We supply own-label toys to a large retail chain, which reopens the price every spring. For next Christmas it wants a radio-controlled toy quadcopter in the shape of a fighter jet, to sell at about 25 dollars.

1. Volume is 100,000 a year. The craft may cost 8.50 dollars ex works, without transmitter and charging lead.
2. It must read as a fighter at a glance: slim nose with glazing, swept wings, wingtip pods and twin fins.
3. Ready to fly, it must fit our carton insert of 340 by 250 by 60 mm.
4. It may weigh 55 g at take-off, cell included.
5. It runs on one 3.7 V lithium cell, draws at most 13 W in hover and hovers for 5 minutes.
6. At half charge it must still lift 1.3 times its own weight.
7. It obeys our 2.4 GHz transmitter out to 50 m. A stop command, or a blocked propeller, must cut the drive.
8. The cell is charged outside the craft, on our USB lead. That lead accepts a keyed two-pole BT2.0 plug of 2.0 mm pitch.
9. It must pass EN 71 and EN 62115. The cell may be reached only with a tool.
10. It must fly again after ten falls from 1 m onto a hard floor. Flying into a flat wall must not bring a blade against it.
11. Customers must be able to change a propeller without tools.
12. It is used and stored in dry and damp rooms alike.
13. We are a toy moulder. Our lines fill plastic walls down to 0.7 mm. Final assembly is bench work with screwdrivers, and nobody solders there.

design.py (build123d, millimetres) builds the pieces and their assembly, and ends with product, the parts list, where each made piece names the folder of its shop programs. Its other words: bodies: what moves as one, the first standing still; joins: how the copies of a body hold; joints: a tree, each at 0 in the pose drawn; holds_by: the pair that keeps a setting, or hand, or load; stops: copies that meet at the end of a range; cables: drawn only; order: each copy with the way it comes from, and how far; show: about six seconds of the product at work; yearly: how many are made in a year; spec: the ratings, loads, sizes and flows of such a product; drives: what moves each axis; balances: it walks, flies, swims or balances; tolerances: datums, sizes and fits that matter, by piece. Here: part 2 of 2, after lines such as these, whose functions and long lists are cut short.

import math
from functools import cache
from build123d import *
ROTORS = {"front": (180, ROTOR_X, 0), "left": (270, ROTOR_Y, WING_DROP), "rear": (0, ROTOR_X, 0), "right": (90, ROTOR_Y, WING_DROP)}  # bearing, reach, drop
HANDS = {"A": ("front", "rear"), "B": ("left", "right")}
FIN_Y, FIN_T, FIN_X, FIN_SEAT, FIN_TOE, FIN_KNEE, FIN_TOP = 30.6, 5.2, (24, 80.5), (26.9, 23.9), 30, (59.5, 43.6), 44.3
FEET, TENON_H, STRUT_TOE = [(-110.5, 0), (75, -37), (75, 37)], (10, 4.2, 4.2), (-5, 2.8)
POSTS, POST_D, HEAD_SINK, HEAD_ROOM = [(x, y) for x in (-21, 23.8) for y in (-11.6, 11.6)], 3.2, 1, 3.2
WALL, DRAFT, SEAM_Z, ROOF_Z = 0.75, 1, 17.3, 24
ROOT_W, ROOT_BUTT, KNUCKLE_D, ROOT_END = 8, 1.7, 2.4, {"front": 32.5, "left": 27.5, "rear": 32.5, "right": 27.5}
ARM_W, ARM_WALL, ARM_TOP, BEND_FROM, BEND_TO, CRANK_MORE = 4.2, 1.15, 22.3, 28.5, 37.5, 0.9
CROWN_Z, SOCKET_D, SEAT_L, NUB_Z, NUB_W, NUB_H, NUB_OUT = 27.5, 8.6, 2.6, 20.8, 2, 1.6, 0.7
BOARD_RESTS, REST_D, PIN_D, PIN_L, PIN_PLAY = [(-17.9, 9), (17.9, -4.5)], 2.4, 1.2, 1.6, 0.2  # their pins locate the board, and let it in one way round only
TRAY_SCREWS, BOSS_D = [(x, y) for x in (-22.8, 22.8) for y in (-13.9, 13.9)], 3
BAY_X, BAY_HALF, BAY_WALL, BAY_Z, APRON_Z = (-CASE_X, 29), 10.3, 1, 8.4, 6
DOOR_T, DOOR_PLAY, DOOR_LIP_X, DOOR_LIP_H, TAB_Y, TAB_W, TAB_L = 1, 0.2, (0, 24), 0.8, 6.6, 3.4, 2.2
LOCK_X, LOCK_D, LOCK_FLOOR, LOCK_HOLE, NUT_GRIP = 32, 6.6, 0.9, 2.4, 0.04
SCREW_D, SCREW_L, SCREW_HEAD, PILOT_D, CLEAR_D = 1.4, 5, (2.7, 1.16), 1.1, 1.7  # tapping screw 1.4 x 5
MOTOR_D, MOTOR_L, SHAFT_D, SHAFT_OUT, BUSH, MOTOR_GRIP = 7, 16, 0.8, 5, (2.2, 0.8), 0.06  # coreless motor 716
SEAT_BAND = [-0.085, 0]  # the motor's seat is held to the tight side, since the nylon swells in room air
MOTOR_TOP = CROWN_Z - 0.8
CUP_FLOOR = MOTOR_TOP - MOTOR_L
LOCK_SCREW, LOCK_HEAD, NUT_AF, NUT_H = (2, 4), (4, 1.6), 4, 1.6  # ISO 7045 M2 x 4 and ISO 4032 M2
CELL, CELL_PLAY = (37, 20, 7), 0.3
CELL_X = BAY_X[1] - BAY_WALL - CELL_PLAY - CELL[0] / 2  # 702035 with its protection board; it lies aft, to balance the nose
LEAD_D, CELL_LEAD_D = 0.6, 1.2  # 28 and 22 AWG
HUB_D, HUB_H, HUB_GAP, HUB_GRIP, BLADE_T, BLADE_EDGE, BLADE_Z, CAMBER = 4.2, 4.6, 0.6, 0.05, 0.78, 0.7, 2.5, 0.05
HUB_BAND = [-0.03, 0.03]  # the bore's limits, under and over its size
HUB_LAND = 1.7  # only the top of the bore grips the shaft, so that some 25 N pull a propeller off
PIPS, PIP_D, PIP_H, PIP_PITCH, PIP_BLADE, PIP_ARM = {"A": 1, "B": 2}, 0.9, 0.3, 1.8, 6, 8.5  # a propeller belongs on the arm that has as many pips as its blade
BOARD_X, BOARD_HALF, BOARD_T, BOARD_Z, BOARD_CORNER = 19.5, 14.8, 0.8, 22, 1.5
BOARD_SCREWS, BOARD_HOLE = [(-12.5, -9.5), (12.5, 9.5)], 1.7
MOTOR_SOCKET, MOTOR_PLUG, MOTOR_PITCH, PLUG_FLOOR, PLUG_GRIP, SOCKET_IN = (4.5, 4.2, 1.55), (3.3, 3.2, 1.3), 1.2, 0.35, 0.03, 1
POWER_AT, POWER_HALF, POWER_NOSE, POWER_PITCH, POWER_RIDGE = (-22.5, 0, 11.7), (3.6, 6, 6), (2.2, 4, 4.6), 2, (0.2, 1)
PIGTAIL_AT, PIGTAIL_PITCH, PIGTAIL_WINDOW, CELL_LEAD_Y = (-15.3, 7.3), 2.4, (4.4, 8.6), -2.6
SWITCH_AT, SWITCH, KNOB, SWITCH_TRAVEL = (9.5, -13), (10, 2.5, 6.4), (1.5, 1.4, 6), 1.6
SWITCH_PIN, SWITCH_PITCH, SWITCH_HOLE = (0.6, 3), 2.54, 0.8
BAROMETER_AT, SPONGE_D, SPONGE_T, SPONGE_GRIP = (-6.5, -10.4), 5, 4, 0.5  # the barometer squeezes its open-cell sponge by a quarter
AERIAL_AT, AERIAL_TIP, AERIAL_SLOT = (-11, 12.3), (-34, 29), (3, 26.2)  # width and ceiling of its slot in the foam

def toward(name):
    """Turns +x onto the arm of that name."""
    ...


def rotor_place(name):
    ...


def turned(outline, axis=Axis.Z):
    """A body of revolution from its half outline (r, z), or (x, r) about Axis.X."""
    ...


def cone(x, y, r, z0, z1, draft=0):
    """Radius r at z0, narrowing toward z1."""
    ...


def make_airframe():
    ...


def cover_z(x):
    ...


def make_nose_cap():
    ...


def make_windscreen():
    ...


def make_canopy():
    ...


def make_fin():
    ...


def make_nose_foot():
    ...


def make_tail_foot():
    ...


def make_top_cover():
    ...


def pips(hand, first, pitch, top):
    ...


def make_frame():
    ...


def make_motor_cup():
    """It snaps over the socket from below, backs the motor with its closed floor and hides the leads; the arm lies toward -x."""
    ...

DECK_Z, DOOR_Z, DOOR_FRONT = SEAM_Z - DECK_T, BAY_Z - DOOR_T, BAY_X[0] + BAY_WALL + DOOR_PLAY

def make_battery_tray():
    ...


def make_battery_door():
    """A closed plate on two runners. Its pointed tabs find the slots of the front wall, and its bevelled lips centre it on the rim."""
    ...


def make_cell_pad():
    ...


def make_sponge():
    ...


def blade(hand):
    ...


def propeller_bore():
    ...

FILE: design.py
def propeller(hand):
    with BuildPart() as part:
        add(cone(0, 0, HUB_D / 2, 0, HUB_H, DRAFT))
        fillet(part.edges().group_by(Axis.Z)[-1], 0.6)
        with PolarLocations(0, 2):
            add(blade(hand))
            add(pips("A" if hand > 0 else "B", PIP_BLADE, PIP_PITCH, BLADE_Z + BLADE_T))
        add(propeller_bore(), mode=Mode.SUBTRACT)
    return part.part


def make_propeller_a():
    return propeller(1)


def make_propeller_b():
    # The wing pair has the other hand, to cancel the torque of the first; four of one hand could not hold a heading
    return propeller(-1)


# Electrics. The board and what stands on it are drawn parts up, and turned over in the product.

def make_flight_board():
    with BuildPart() as part:
        with BuildSketch() as outline:
            Rectangle(2 * BOARD_X, 2 * BOARD_HALF)
            chamfer(outline.vertices(), BOARD_CORNER)
            with Locations(*[(x, -y) for x, y in BOARD_SCREWS]):
                Circle(BOARD_HOLE / 2, mode=Mode.SUBTRACT)
            with Locations(*[(x, -y) for x, y in BOARD_RESTS]):
                Circle((PIN_D + PIN_PLAY) / 2, mode=Mode.SUBTRACT)
            with Locations((SWITCH_AT[0], -SWITCH_AT[1])), GridLocations(SWITCH_PITCH, 1, 3, 1):
                Circle(SWITCH_HOLE / 2, mode=Mode.SUBTRACT)
        extrude(amount=BOARD_T)
    return part.part


def make_motor_can():
    """Steel can with its end cap, the fixed magnet and the sleeve bearings inside that; z = 0 is its front face."""
    r, bore = MOTOR_D / 2, SHAFT_D / 2 + 0.02
    with BuildPart() as part:
        add(turned([(bore, BUSH[1]), (BUSH[0] / 2, BUSH[1]), (BUSH[0] / 2, 0), (r - 0.3, 0), (r, -0.3), (r, -MOTOR_L), (0, -MOTOR_L), (0, -13.6), (r - 0.35, -13.6), (r - 0.35, -0.6), (2.4, -0.6), (2.4, -11.8), (bore, -11.8)]))
    return part.part


def make_motor_rotor():
    """Shaft, commutator disc and cup winding."""
    r = SHAFT_D / 2
    with BuildPart() as part:
        add(turned([(0, SHAFT_OUT), (r - 0.1, SHAFT_OUT), (r, SHAFT_OUT - 0.2), (r, -11.85), (1, -11.85), (1, -12.1), (2.55, -12.1), (2.55, -1.2), (3, -1.2), (3, -12.8), (0.8, -12.8), (0.8, -13.55), (0, -13.55)]))
    return part.part


def plug_plan(less):
    """The motor plug from above; one cut corner keys it."""
    with BuildSketch() as plan:
        with Locations((-MOTOR_SOCKET[0] / 2, 0)):
            Rectangle(MOTOR_PLUG[0] - less, MOTOR_PLUG[1] - less)
        chamfer(plan.vertices().group_by(Axis.X)[0].sort_by(Axis.Y)[0], 0.7)
    return plan.sketch


def make_motor_socket():
    """Surface mounted and open at the top; the leads leave it at x = 0, toward +x."""
    with BuildPart() as part:
        Box(*MOTOR_SOCKET, align=(Align.MAX, Align.CENTER, Align.MIN))
        with BuildSketch(Plane.XY.offset(PLUG_FLOOR)):
            add(plug_plan(PLUG_GRIP))
            Rectangle(2, MOTOR_PITCH + LEAD_D + 0.2)
        extrude(amount=MOTOR_PLUG[2], mode=Mode.SUBTRACT)
    return part.part


def make_motor_plug():
    with BuildPart() as part:
        with BuildSketch(Plane.XY.offset(PLUG_FLOOR)):
            add(plug_plan(0))
        extrude(amount=MOTOR_PLUG[2])
        chamfer(part.edges().group_by(Axis.Z)[0], 0.3)
    return part.part


def power_housing(way):
    """One half of the battery connector, from the mating face at y = 0, with a ridge for the fingers at each end."""
    (thick, long, high), (proud, ridge) = POWER_HALF, POWER_RIDGE
    with BuildPart() as part:
        with Locations((0, way * long / 2, 0)):
            Box(thick - 2 * proud, long, high)
            with GridLocations(1, long - ridge, 1, 2):
                Box(thick, ridge, high)
    return part.part


def power_nose(less):
    """Two cut corners key it."""
    thick, long, high = POWER_NOSE
    with BuildPart() as part:
        Box(thick - less, long, high - less, align=(Align.CENTER, Align.MAX, Align.CENTER))
        chamfer(part.edges().filter_by(Axis.Y).group_by(Axis.X)[0], 0.7)
    return part.part


def make_power_socket():
    with BuildPart() as part:
        add(power_housing(-1))
        add(power_nose(PLUG_GRIP), mode=Mode.SUBTRACT)
    return part.part


def make_power_plug():
    with BuildPart() as part:
        add(power_housing(1))
        add(power_nose(0))
        chamfer(part.edges().group_by(Axis.Y)[0], 0.3)
    return part.part


def make_switch_body():
    with BuildPart() as part:
        Box(*SWITCH, align=(Align.CENTER, Align.CENTER, Align.MIN))
        with GridLocations(SWITCH_PITCH, 1, 3, 1):
            Cylinder(SWITCH_PIN[0] / 2, SWITCH_PIN[1], align=(Align.CENTER, Align.CENTER, Align.MAX))
        with Locations((0, 0, SWITCH[2] - 1.5)):
            Box(KNOB[0] + SWITCH_TRAVEL + 2, KNOB[1] + 0.1, 1, align=(Align.CENTER, Align.CENTER, Align.MIN), mode=Mode.SUBTRACT)
            Box(KNOB[0] + SWITCH_TRAVEL, KNOB[1] + 0.1, 2, align=(Align.CENTER, Align.CENTER, Align.MIN), mode=Mode.SUBTRACT)
    return part.part


def make_switch_knob():
    with BuildPart() as part:
        with Locations((0, 0, SWITCH[2] - 1.47)):
            Box(KNOB[0] + 1.8, KNOB[1], 0.94, align=(Align.CENTER, Align.CENTER, Align.MIN))
            Box(KNOB[0], KNOB[1], KNOB[2] + 1.47, align=(Align.CENTER, Align.CENTER, Align.MIN))
    return part.part


def make_cell():
    with BuildPart() as part:
        Box(*CELL, align=(Align.CENTER, Align.CENTER, Align.MAX))
        fillet(part.edges().filter_by(Axis.X), 1.5)
    return part.part


def pan_screw(d, long, head, high, point, tip):
    """Its point narrows to the radius tip."""
    with BuildPart() as part:
        add(turned([(0, -long), (tip, -long), (d / 2, point - long), (d / 2, 0), (head / 2, 0), (head / 2, 0.5 * high), (0.33 * head, high), (0, high)]))
        with BuildSketch(Plane.XY.offset(high)):
            Rectangle(0.55 * head, d / 4)
            Rectangle(d / 4, 0.55 * head)
        extrude(amount=-high / 2, mode=Mode.SUBTRACT)
    return part.part


def make_screw():
    return pan_screw(SCREW_D, SCREW_L, *SCREW_HEAD, 0.8 * SCREW_D, 0.15)


def make_door_screw():
    return pan_screw(*LOCK_SCREW, *LOCK_HEAD, 0.25, LOCK_SCREW[0] / 2 - 0.25)


def make_door_nut():
    with BuildPart() as part:
        with BuildSketch():
            RegularPolygon(NUT_AF / 2, 6, major_radius=False, rotation=30)
            Circle(LOCK_SCREW[0] / 2, mode=Mode.SUBTRACT)
        extrude(amount=NUT_H)
    return part.part


FLIP, PARTS_Z = Rot(180, 0, 0), BOARD_Z - BOARD_T


def socket_x(name):
    return (BOARD_HALF if ROTORS[name][2] else BOARD_X) - SOCKET_IN


def socket_place(name):
    return toward(name) * Pos(socket_x(name), 0, PARTS_Z) * FLIP


def motor_place(name):
    return rotor_place(name) * Pos(0, 0, MOTOR_TOP)


def cable(way):
    return [["airframe", [round(v, 3) for v in point], [round(v, 3) for v in Vector(heading).normalized()]] for point, heading in way]


def motor_lead(name, side):
    """From the side of the end cap, up the chase of the cup and along the closed arm to the plug, with a bow of slack in the root."""
    bearing, reach, drop = ROTORS[name]
    out, run, bend, inward = CUP_FLOOR + LEAD_D - drop, PARTS_Z - PLUG_FLOOR - MOTOR_PLUG[2] / 2, 3.2 * LEAD_D, (-1, 0, 0)
    up, y, mouth = reach - MOTOR_D / 2 - bend, side * 0.7 * LEAD_D, socket_x(name)
    root = BEND_FROM - 1.5 if drop else ROOT_END[name] - 1
    way = [((up + bend, y, out), inward), ((up, y, out + bend), UP), ((up, y, run - drop - bend), UP), ((up - bend, y, run - drop), inward)]
    if drop:
        way += [((BEND_TO + 1.5, y, run - drop), inward), (((BEND_FROM + BEND_TO) / 2, y, run - drop / 2), (BEND_FROM - BEND_TO, 0, drop))]
    way += [((root, y, run), inward), (((root + mouth) / 2, y, run - 2), inward), ((mouth - (MOTOR_SOCKET[0] - MOTOR_PLUG[0]) / 2, side * MOTOR_PITCH / 2, run), inward)]
    return cable([Vector(v).rotate(Axis.Z, bearing) for v in pair] for pair in way)


def hairpin(way, side, rise):
    """A lead leaves the plug (way 1) or the socket (way -1) and turns back beside it."""
    x, y, z, bend = POWER_AT[0], way * POWER_HALF[1], POWER_AT[2] + side * POWER_PITCH / 2, 3 * CELL_LEAD_D
    return [((x, y, z), (0, way, 0)), ((x + bend, y + way * bend, z + rise / 2), (1, 0, rise / 8)), ((x + 2 * bend, y, z + rise), (0, -way, 0))]


def cell_lead(side):
    """From the plug through the gate of the bulkhead to the cell."""
    way, bend = hairpin(1, side, 0), 3 * CELL_LEAD_D
    x, _, z = way[-1][0]
    return cable(way + [((x, CELL_LEAD_Y + bend, z), (0, -1, 0)), ((x + bend, CELL_LEAD_Y, z), (1, 0, 0)), ((CELL_X - CELL[0] / 2, CELL_LEAD_Y, z), (1, 0, 0))])


def pigtail(side):
    """From the socket over the cell's leads and through the deck to the board, where hot melt backs the solder."""
    way, bend = hairpin(-1, side, POWER_PITCH + CELL_LEAD_D - side * 0.3), 3 * CELL_LEAD_D
    (x, _, z), y = way[-1][0], PIGTAIL_AT[1] - side * PIGTAIL_PITCH / 2
    return cable(way + [((x, y - bend, z), (0, 1, 0)), ((x, y, z + bend), UP), ((x, y, PARTS_Z), UP)])


def aerial():
    """A quarter wave of wire that rises through the roof into a slot of the foam, clear of cell and copper."""
    foot_at, tip, z = Vector(*AERIAL_AT, BOARD_Z), Vector(*AERIAL_TIP, BOARD_Z), Vector(0, 0, ROOF_Z + 1.5 - BOARD_Z)
    along = (tip - foot_at).normalized()
    return cable([(foot_at, UP), (foot_at + along * 2.2 + z, along), (tip + z, along)])


if __name__ == "__main__":
    fin, tail_foot, cup, screw, can, rotor = make_fin(), make_tail_foot(), make_motor_cup(), make_screw(), make_motor_can(), make_motor_rotor()
    prop_a, prop_b, socket, plug = make_propeller_a(), make_propeller_b(), make_motor_socket(), make_motor_plug()
    on_shaft = lambda name: rotor_place(name) * Pos(0, 0, CROWN_Z + HUB_GAP)
    assembly = Compound(children=[
        Location() * make_airframe(),  # Airframe-1
        Location() * make_nose_cap(),  # Nose cap-1
        Location() * make_windscreen(),  # Windscreen-1
        Location() * make_canopy(),  # Canopy-1
        *[Location((0, side * FIN_Y, 0)) * fin for side in (-1, 1)],  # Fin
        Location((*FEET[0], 0)) * make_nose_foot(),  # Nose foot-1
        *[Location((x, y, 0)) * tail_foot for x, y in FEET[1:]],  # Tail foot
        Location() * make_top_cover(),  # Top cover-1
        Location() * make_frame(),  # Frame-1
        *[rotor_place(name) * cup for name in ROTORS],  # Motor cup
        *[motor_place(name) * can for name in HANDS["A"]],  # Motor A can
        *[motor_place(name) * rotor for name in HANDS["A"]],  # Motor A rotor
        *[motor_place(name) * can for name in HANDS["B"]],  # Motor B can
        *[motor_place(name) * rotor for name in HANDS["B"]],  # Motor B rotor
        *[on_shaft(name) * prop_a for name in HANDS["A"]],  # Propeller A
        *[on_shaft(name) * prop_b for name in HANDS["B"]],  # Propeller B
        Location((0, 0, BOARD_Z)) * FLIP * make_flight_board(),  # Flight board-1
        *[socket_place(name) * socket for name in ROTORS],  # Motor socket
        *[socket_place(name) * plug for name in ROTORS],  # Motor plug
        Location(POWER_AT) * make_power_socket(),  # Battery socket-1
        Location(POWER_AT) * make_power_plug(),  # Battery plug-1
        Location((*SWITCH_AT, PARTS_Z)) * FLIP * make_switch_body(),  # Power switch-1
        Location((SWITCH_AT[0] - SWITCH_TRAVEL / 2, SWITCH_AT[1], PARTS_Z)) * FLIP * make_switch_knob(),  # Switch knob-1
        Location((*BAROMETER_AT, SEAM_Z)) * make_sponge(),  # Barometer sponge-1
        Location() * make_battery_tray(),  # Battery tray-1
        Location((CELL_X, 0, DECK_Z)) * make_cell(),  # Battery-1
        Location() * make_battery_door(),  # Battery door-1
        Location((CELL_X, 0, BAY_Z)) * make_cell_pad(),  # Cell pad-1
        Location((LOCK_X, 0, BAY_Z + LOCK_FLOOR)) * make_door_nut(),  # Door nut-1
        Location((LOCK_X, 0, DOOR_Z)) * FLIP * make_door_screw(),  # Door screw-1
        *[Location((x, y, cover_z(x) - HEAD_SINK)) * screw for x, y in POSTS],  # Cover screw
        *[Location((x, y, PARTS_Z)) * FLIP * screw for x, y in BOARD_SCREWS],  # Board screw
        *[Location((x, y, DECK_Z)) * FLIP * screw for x, y in TRAY_SCREWS],  # Tray screw
    ])

TEAL, YELLOW, BLACK, UP, DOWN = "#2f7f98 paint", "#e3dc2c plastic", "black plastic", [0, 0, 1], [0, 0, -1]
MOTORS = {name: (hand, k + 1) for hand, names in HANDS.items() for k, name in enumerate(names)}
# At 3.7 V each motor (17,000 rpm/V, 0.8 ohm) turns its propeller at 36,000 rpm on 2 A
# A half-charged cell (3.8 V behind 0.1 ohm, with 0.07 ohm in each branch) gives 31,500 rpm and 74 gf in all, 1.5 times the weight; a full one gives 1.7 times.
# The craft hovers at 25,500 rpm on 1 A a motor; each then loses 0.8 W, and its can runs about 30 K over the air.
MOTOR = "coreless DC motor 716, 3.7 V 17000 rpm/V 2 A, shaft 0.8, "
MOTOR_NAMES = {"A": MOTOR + "anticlockwise, white and black side leads", "B": MOTOR + "clockwise, red and blue side leads"}
LEAD_COLOURS = {"A": ("white", "black"), "B": ("red", "blue")}
SLIDE_SWITCH = "slide switch SPDT 10 x 2.5 mm with detent and 6 mm knob, 12 V 0.5 A"


def made(name, material, finish):
    return {name: {"folder": name.lower().replace(" ", "_"), "material": material, "finish": finish}}


def copies(name, count):
    return [f"{name}-{k + 1}" for k in range(count)]


def motor_part(name, what):
    return "Motor {} {what}-{}".format(*MOTORS[name], what=what)


def propeller_copy(name):
    return "Propeller {}-{}".format(*MOTORS[name])


product = {
    "name": "Jet-shaped toy quadcopter",
    "yearly": 100000,
    "balances": True,
    "pieces": {
        **made("Airframe", "foam", TEAL), **made("Nose cap", "foam", "#d4d6d6 plastic"), **made("Fin", "foam", TEAL),
        **made("Nose foot", "foam", YELLOW), **made("Tail foot", "foam", YELLOW),
        **made("Windscreen", "PS", "#c4c6ca plastic"), **made("Canopy", "PS", "#c4c6ca plastic"), **made("Top cover", "PP", BLACK),
        **made("Frame", "PA6", BLACK), **made("Motor cup", "PP", BLACK), **made("Battery tray", "PP", BLACK), **made("Battery door", "ABS", BLACK),
        **made("Propeller A", "PP", BLACK), **made("Propeller B", "PP", BLACK),
        **made("Flight board", "FR4", "green plastic"), **made("Barometer sponge", "foam", "dark grey plastic"), **made("Cell pad", "foam", "dark grey plastic"),
        **{f"Motor {hand} can": {"bought": MOTOR_NAMES[hand], "material": "steel", "finish": "nickel", "grams": 2.06} for hand in HANDS},
        **{f"Motor {hand} rotor": {"bought": MOTOR_NAMES[hand], "material": "copper", "finish": "copper", "grams": 0.5} for hand in HANDS},
        "Motor socket": {"bought": "Pico-EZmate socket 78171-0002, 2 poles 1.2 mm pitch, surface mount, 3 A", "material": "PA6", "finish": "white plastic", "grams": 0.07},
        "Motor plug": {"bought": "Pico-EZmate keyed plug 78172-0002, 2 poles 1.2 mm pitch, 3 A, crimped on the motor leads", "material": "PA6", "finish": "white plastic", "grams": 0.04},
        "Battery socket": {"bought": "BT2.0 inline socket 2 poles 2.0 mm pitch, 9 A, on a 30 mm pigtail", "material": "PA6", "finish": "white plastic", "grams": 0.15},
        "Battery plug": {"bought": "BT2.0 keyed plug 2 poles 2.0 mm pitch, 9 A, on the battery leads", "material": "PA6", "finish": "white plastic", "grams": 0.12},
        "Power switch": {"bought": SLIDE_SWITCH, "material": "PA6", "finish": "nickel", "grams": 0.3},
        "Switch knob": {"bought": SLIDE_SWITCH, "material": "PA6", "finish": BLACK, "grams": 0.02},
        "Battery": {"bought": "lithium polymer battery 702035, 3.7 V 350 mAh 25C, with protection circuit and thermistor", "material": "aluminium", "finish": "aluminium", "grams": 9},
        **{name: {"bought": f"TAPPING {SCREW_D}x{SCREW_L}", "finish": "blackened steel"} for name in ("Cover screw", "Board screw", "Tray screw")},
        "Door screw": {"bought": "ISO7045 M{}x{}".format(*LOCK_SCREW), "finish": "blackened steel"}, "Door nut": {"bought": f"ISO4032 M{LOCK_SCREW[0]}", "finish": "zinc steel"},
    },
    "bodies": {"airframe": ["Airframe-1"], **{f"{name} rotor": [motor_part(name, "rotor"), propeller_copy(name)] for name in ROTORS}, "knob": ["Switch knob-1"]},
    "joins": [
        # Both glues are cold: a solvent-free contact cement for the foam pieces, and a 0.05 mm acrylic transfer film on the back of each pane
        *[[copy, "Airframe-1", "glue"] for copy in ["Nose cap-1", "Windscreen-1", "Canopy-1", *copies("Fin", 2), "Nose foot-1", *copies("Tail foot", 2)]],
        # The seats centre the motor and take its reaction; along its axis it is captive between the lip of the frame and the floor of the cup.
        *[[motor_part(name, "can"), "Frame-1", "press"] for name in ROTORS],
        # The hub yields round the plain shaft and holds by friction, so that a propeller can be pulled off; it is pressed on with the cup backed from below.
        *[[propeller_copy(name), motor_part(name, "rotor"), "press"] for name in ROTORS],
        *[[copy, "Frame-1", "snap"] for copy in copies("Motor cup", 4)],
        *[[copy, motor_part(name, "can"), "press"] for copy, name in zip(copies("Motor cup", 4), ROTORS)],
        *[[copy, "Flight board-1", "solder"] for copy in [*copies("Motor socket", 4), "Power switch-1"]],
        *[[plug, socket, "press"] for plug, socket in zip(copies("Motor plug", 4), copies("Motor socket", 4))],
        ["Battery plug-1", "Battery socket-1", "press"], ["Barometer sponge-1", "Battery tray-1", "press"], ["Door nut-1", "Battery tray-1", "press"],
        ["Cell pad-1", "Battery door-1", "glue"],
    ],
    "joints": [
        *[{"name": f"{name} rotor", "type": "hinge", "on": "airframe", "moves": f"{name} rotor", "at": [round(v, 3) for v in motor_place(name).position], "axis": UP} for name in ROTORS],
        # The switch's own detent holds the knob
        {"name": "power", "type": "slide", "on": "airframe", "moves": "knob", "at": [*SWITCH_AT, PARTS_Z - SWITCH[2]], "axis": [1, 0, 0], "range": [0, SWITCH_TRAVEL], "holds_by": ["Switch knob-1", "Power switch-1"]},
    ],
    "stops": [{"joint": "power", "at": at, "between": ["Switch knob-1", "Power switch-1"]} for at in (0, SWITCH_TRAVEL)],
    "drives": [{"joint": f"{name} rotor", "by": [motor_part(name, "can"), motor_part(name, "rotor")], "rated": 0.00065, "peak": 0.00105, "speed": 215000, "brake": False} for name in ROTORS],
    # VBAT: the battery, 3.7 V, 8.7 A at most, by its two leads, plug, socket and pigtail to J1; 8 A at full throttle. It feeds the four motors and, through the switch SW1, the regulator U1.
    # +3V0: U1, 3.0 V, 60 mA, for the controller U2, the radio U3 with its wire aerial, the inertial sensor U4, the barometer U5 and four lamps, all on the board.
    # Front, left, rear and right motor: 2 A each, switched by Q1 to Q4 (5 A, 20 A in a pulse) at J2 to J5 (3 A), by two leads along the arm. There are no brakes or encoders.
    # Stop: the radio's stop command, or SW1, drops the four gates, and resistors hold them down. SW1 carries only the regulator's current.
    # Jam: each motor has a 20 milliohm shunt (R14 to R17) on an analogue input of U2. The controller ramps a start to stay under 2.5 A (50 mV), and drops all gates
    # after 20 ms above that: a stall of 4.6 A then warms a winding by 2 K. The cell's protection circuit is the fuse. The firmware is left out
    "cables": [
        *[{"d": LEAD_D, "finish": f"{colour} plastic", "through": motor_lead(name, side)} for name in ROTORS for side, colour in zip((1, -1), LEAD_COLOURS[MOTORS[name][0]])],
        *[{"d": CELL_LEAD_D, "finish": f"{colour} silicone", "through": lead(side)} for lead in (cell_lead, pigtail) for side, colour in ((1, "red"), (-1, "black"))],
        {"d": LEAD_D, "finish": "white plastic", "through": aerial()},  # the aerial, whose far end is open
    ],
    "order": [
        {"group": "board", "steps": [
            {"put": ["Flight board-1"]},
            {"put": copies("Motor socket", 4), "from": DOWN, "travel": 10},
            {"put": ["Power switch-1", "Switch knob-1"], "from": DOWN, "travel": 10}]},
        {"group": "tray", "steps": [{"put": ["Battery tray-1"]}, {"put": ["Barometer sponge-1", "Door nut-1"], "from": UP, "travel": 15}]},
        {"group": "door", "steps": [{"put": ["Battery door-1"]}, {"put": ["Cell pad-1"], "from": UP, "travel": 10}]},
        {"group": "connector", "steps": [{"put": ["Battery socket-1"]}, {"put": ["Battery plug-1"], "from": [0, 1, 0], "travel": 10}]},
        # The chassis lies on its back: the leads are plugged and laid in the open arms before the cups and the tray close over them.
        {"group": "chassis", "steps": [
            {"put": ["Frame-1"]},
            *[{"put": [motor_part(name, "can"), motor_part(name, "rotor")], "from": DOWN, "travel": 25} for name in ROTORS],
            {"put": ["@board"], "from": DOWN, "travel": 20},
            {"put": copies("Board screw", 2), "from": DOWN, "travel": 20},
            {"put": copies("Motor plug", 4), "from": DOWN, "travel": 20},
            {"put": copies("Motor cup", 4), "from": DOWN, "travel": 25},
            {"put": ["@tray"], "from": DOWN, "travel": 20},
            {"put": copies("Tray screw", 4), "from": DOWN, "travel": 20}]},
        {"put": ["Airframe-1"]},
        {"put": ["@chassis"], "from": DOWN, "travel": 40},
        {"put": ["Top cover-1"], "from": UP, "travel": 25},
        {"put": copies("Cover screw", 4), "from": UP, "travel": 25},
        {"put": copies("Fin", 2), "from": UP, "travel": 20},
        {"put": ["Nose foot-1", *copies("Tail foot", 2)], "from": DOWN, "travel": 30},
        {"put": ["Nose cap-1"], "from": [-1, 0, 0], "travel": 15},
        {"put": ["Windscreen-1", "Canopy-1"], "from": UP, "travel": 15},
        {"put": [propeller_copy(name) for name in ROTORS], "from": UP, "travel": 30},
        {"put": ["@connector"], "from": DOWN, "travel": 20},
        {"put": ["Battery-1"], "from": DOWN, "travel": 20},
        {"put": ["@door"], "path": [[TAB_L, 0, 0], [0, 0, -15]]},
        {"put": ["Door screw-1"], "from": DOWN, "travel": 15},
    ],
    "show": [
        {"move": {"power": SWITCH_TRAVEL}, "seconds": 0.5},
        {"light": True, "seconds": 0.3},
        *[{"move": {f"{name} rotor": 360 * turns[k] * (1 if name in HANDS["A"] else -1) for k, name in enumerate(ROTORS)}, "seconds": seconds, "steady": True}
          for turns, seconds in (((1, 1, 1, 1), 1), ((5, 5, 5, 5), 1.6), ((7, 8, 9, 8), 1.3), ((10, 10, 12, 12), 1.3))],
    ],
    # The core pins of the propellers' bores and of the motors' seats are ground to size at the trial, and these fits are gauged: each grips at both ends of its band.
    "tolerances": {
        **{f"Propeller {hand}": {"features": [{"at": [0, 0, SHAFT_OUT - BUSH[1] - HUB_GAP - HUB_LAND / 2], "d": SHAFT_D - HUB_GRIP, "size": HUB_BAND}]} for hand in HANDS},
        "Frame": {"features": [{"at": [round(v, 3) for v in (motor_place(name) * Pos(0, 0, -SEAT_L / 2)).position], "d": MOTOR_D - MOTOR_GRIP, "size": SEAT_BAND} for name in ROTORS]},
    },
    "spec": {"grams": 48, "volts": 3.7, "watts": 13, "run_hours": 0.085},
}
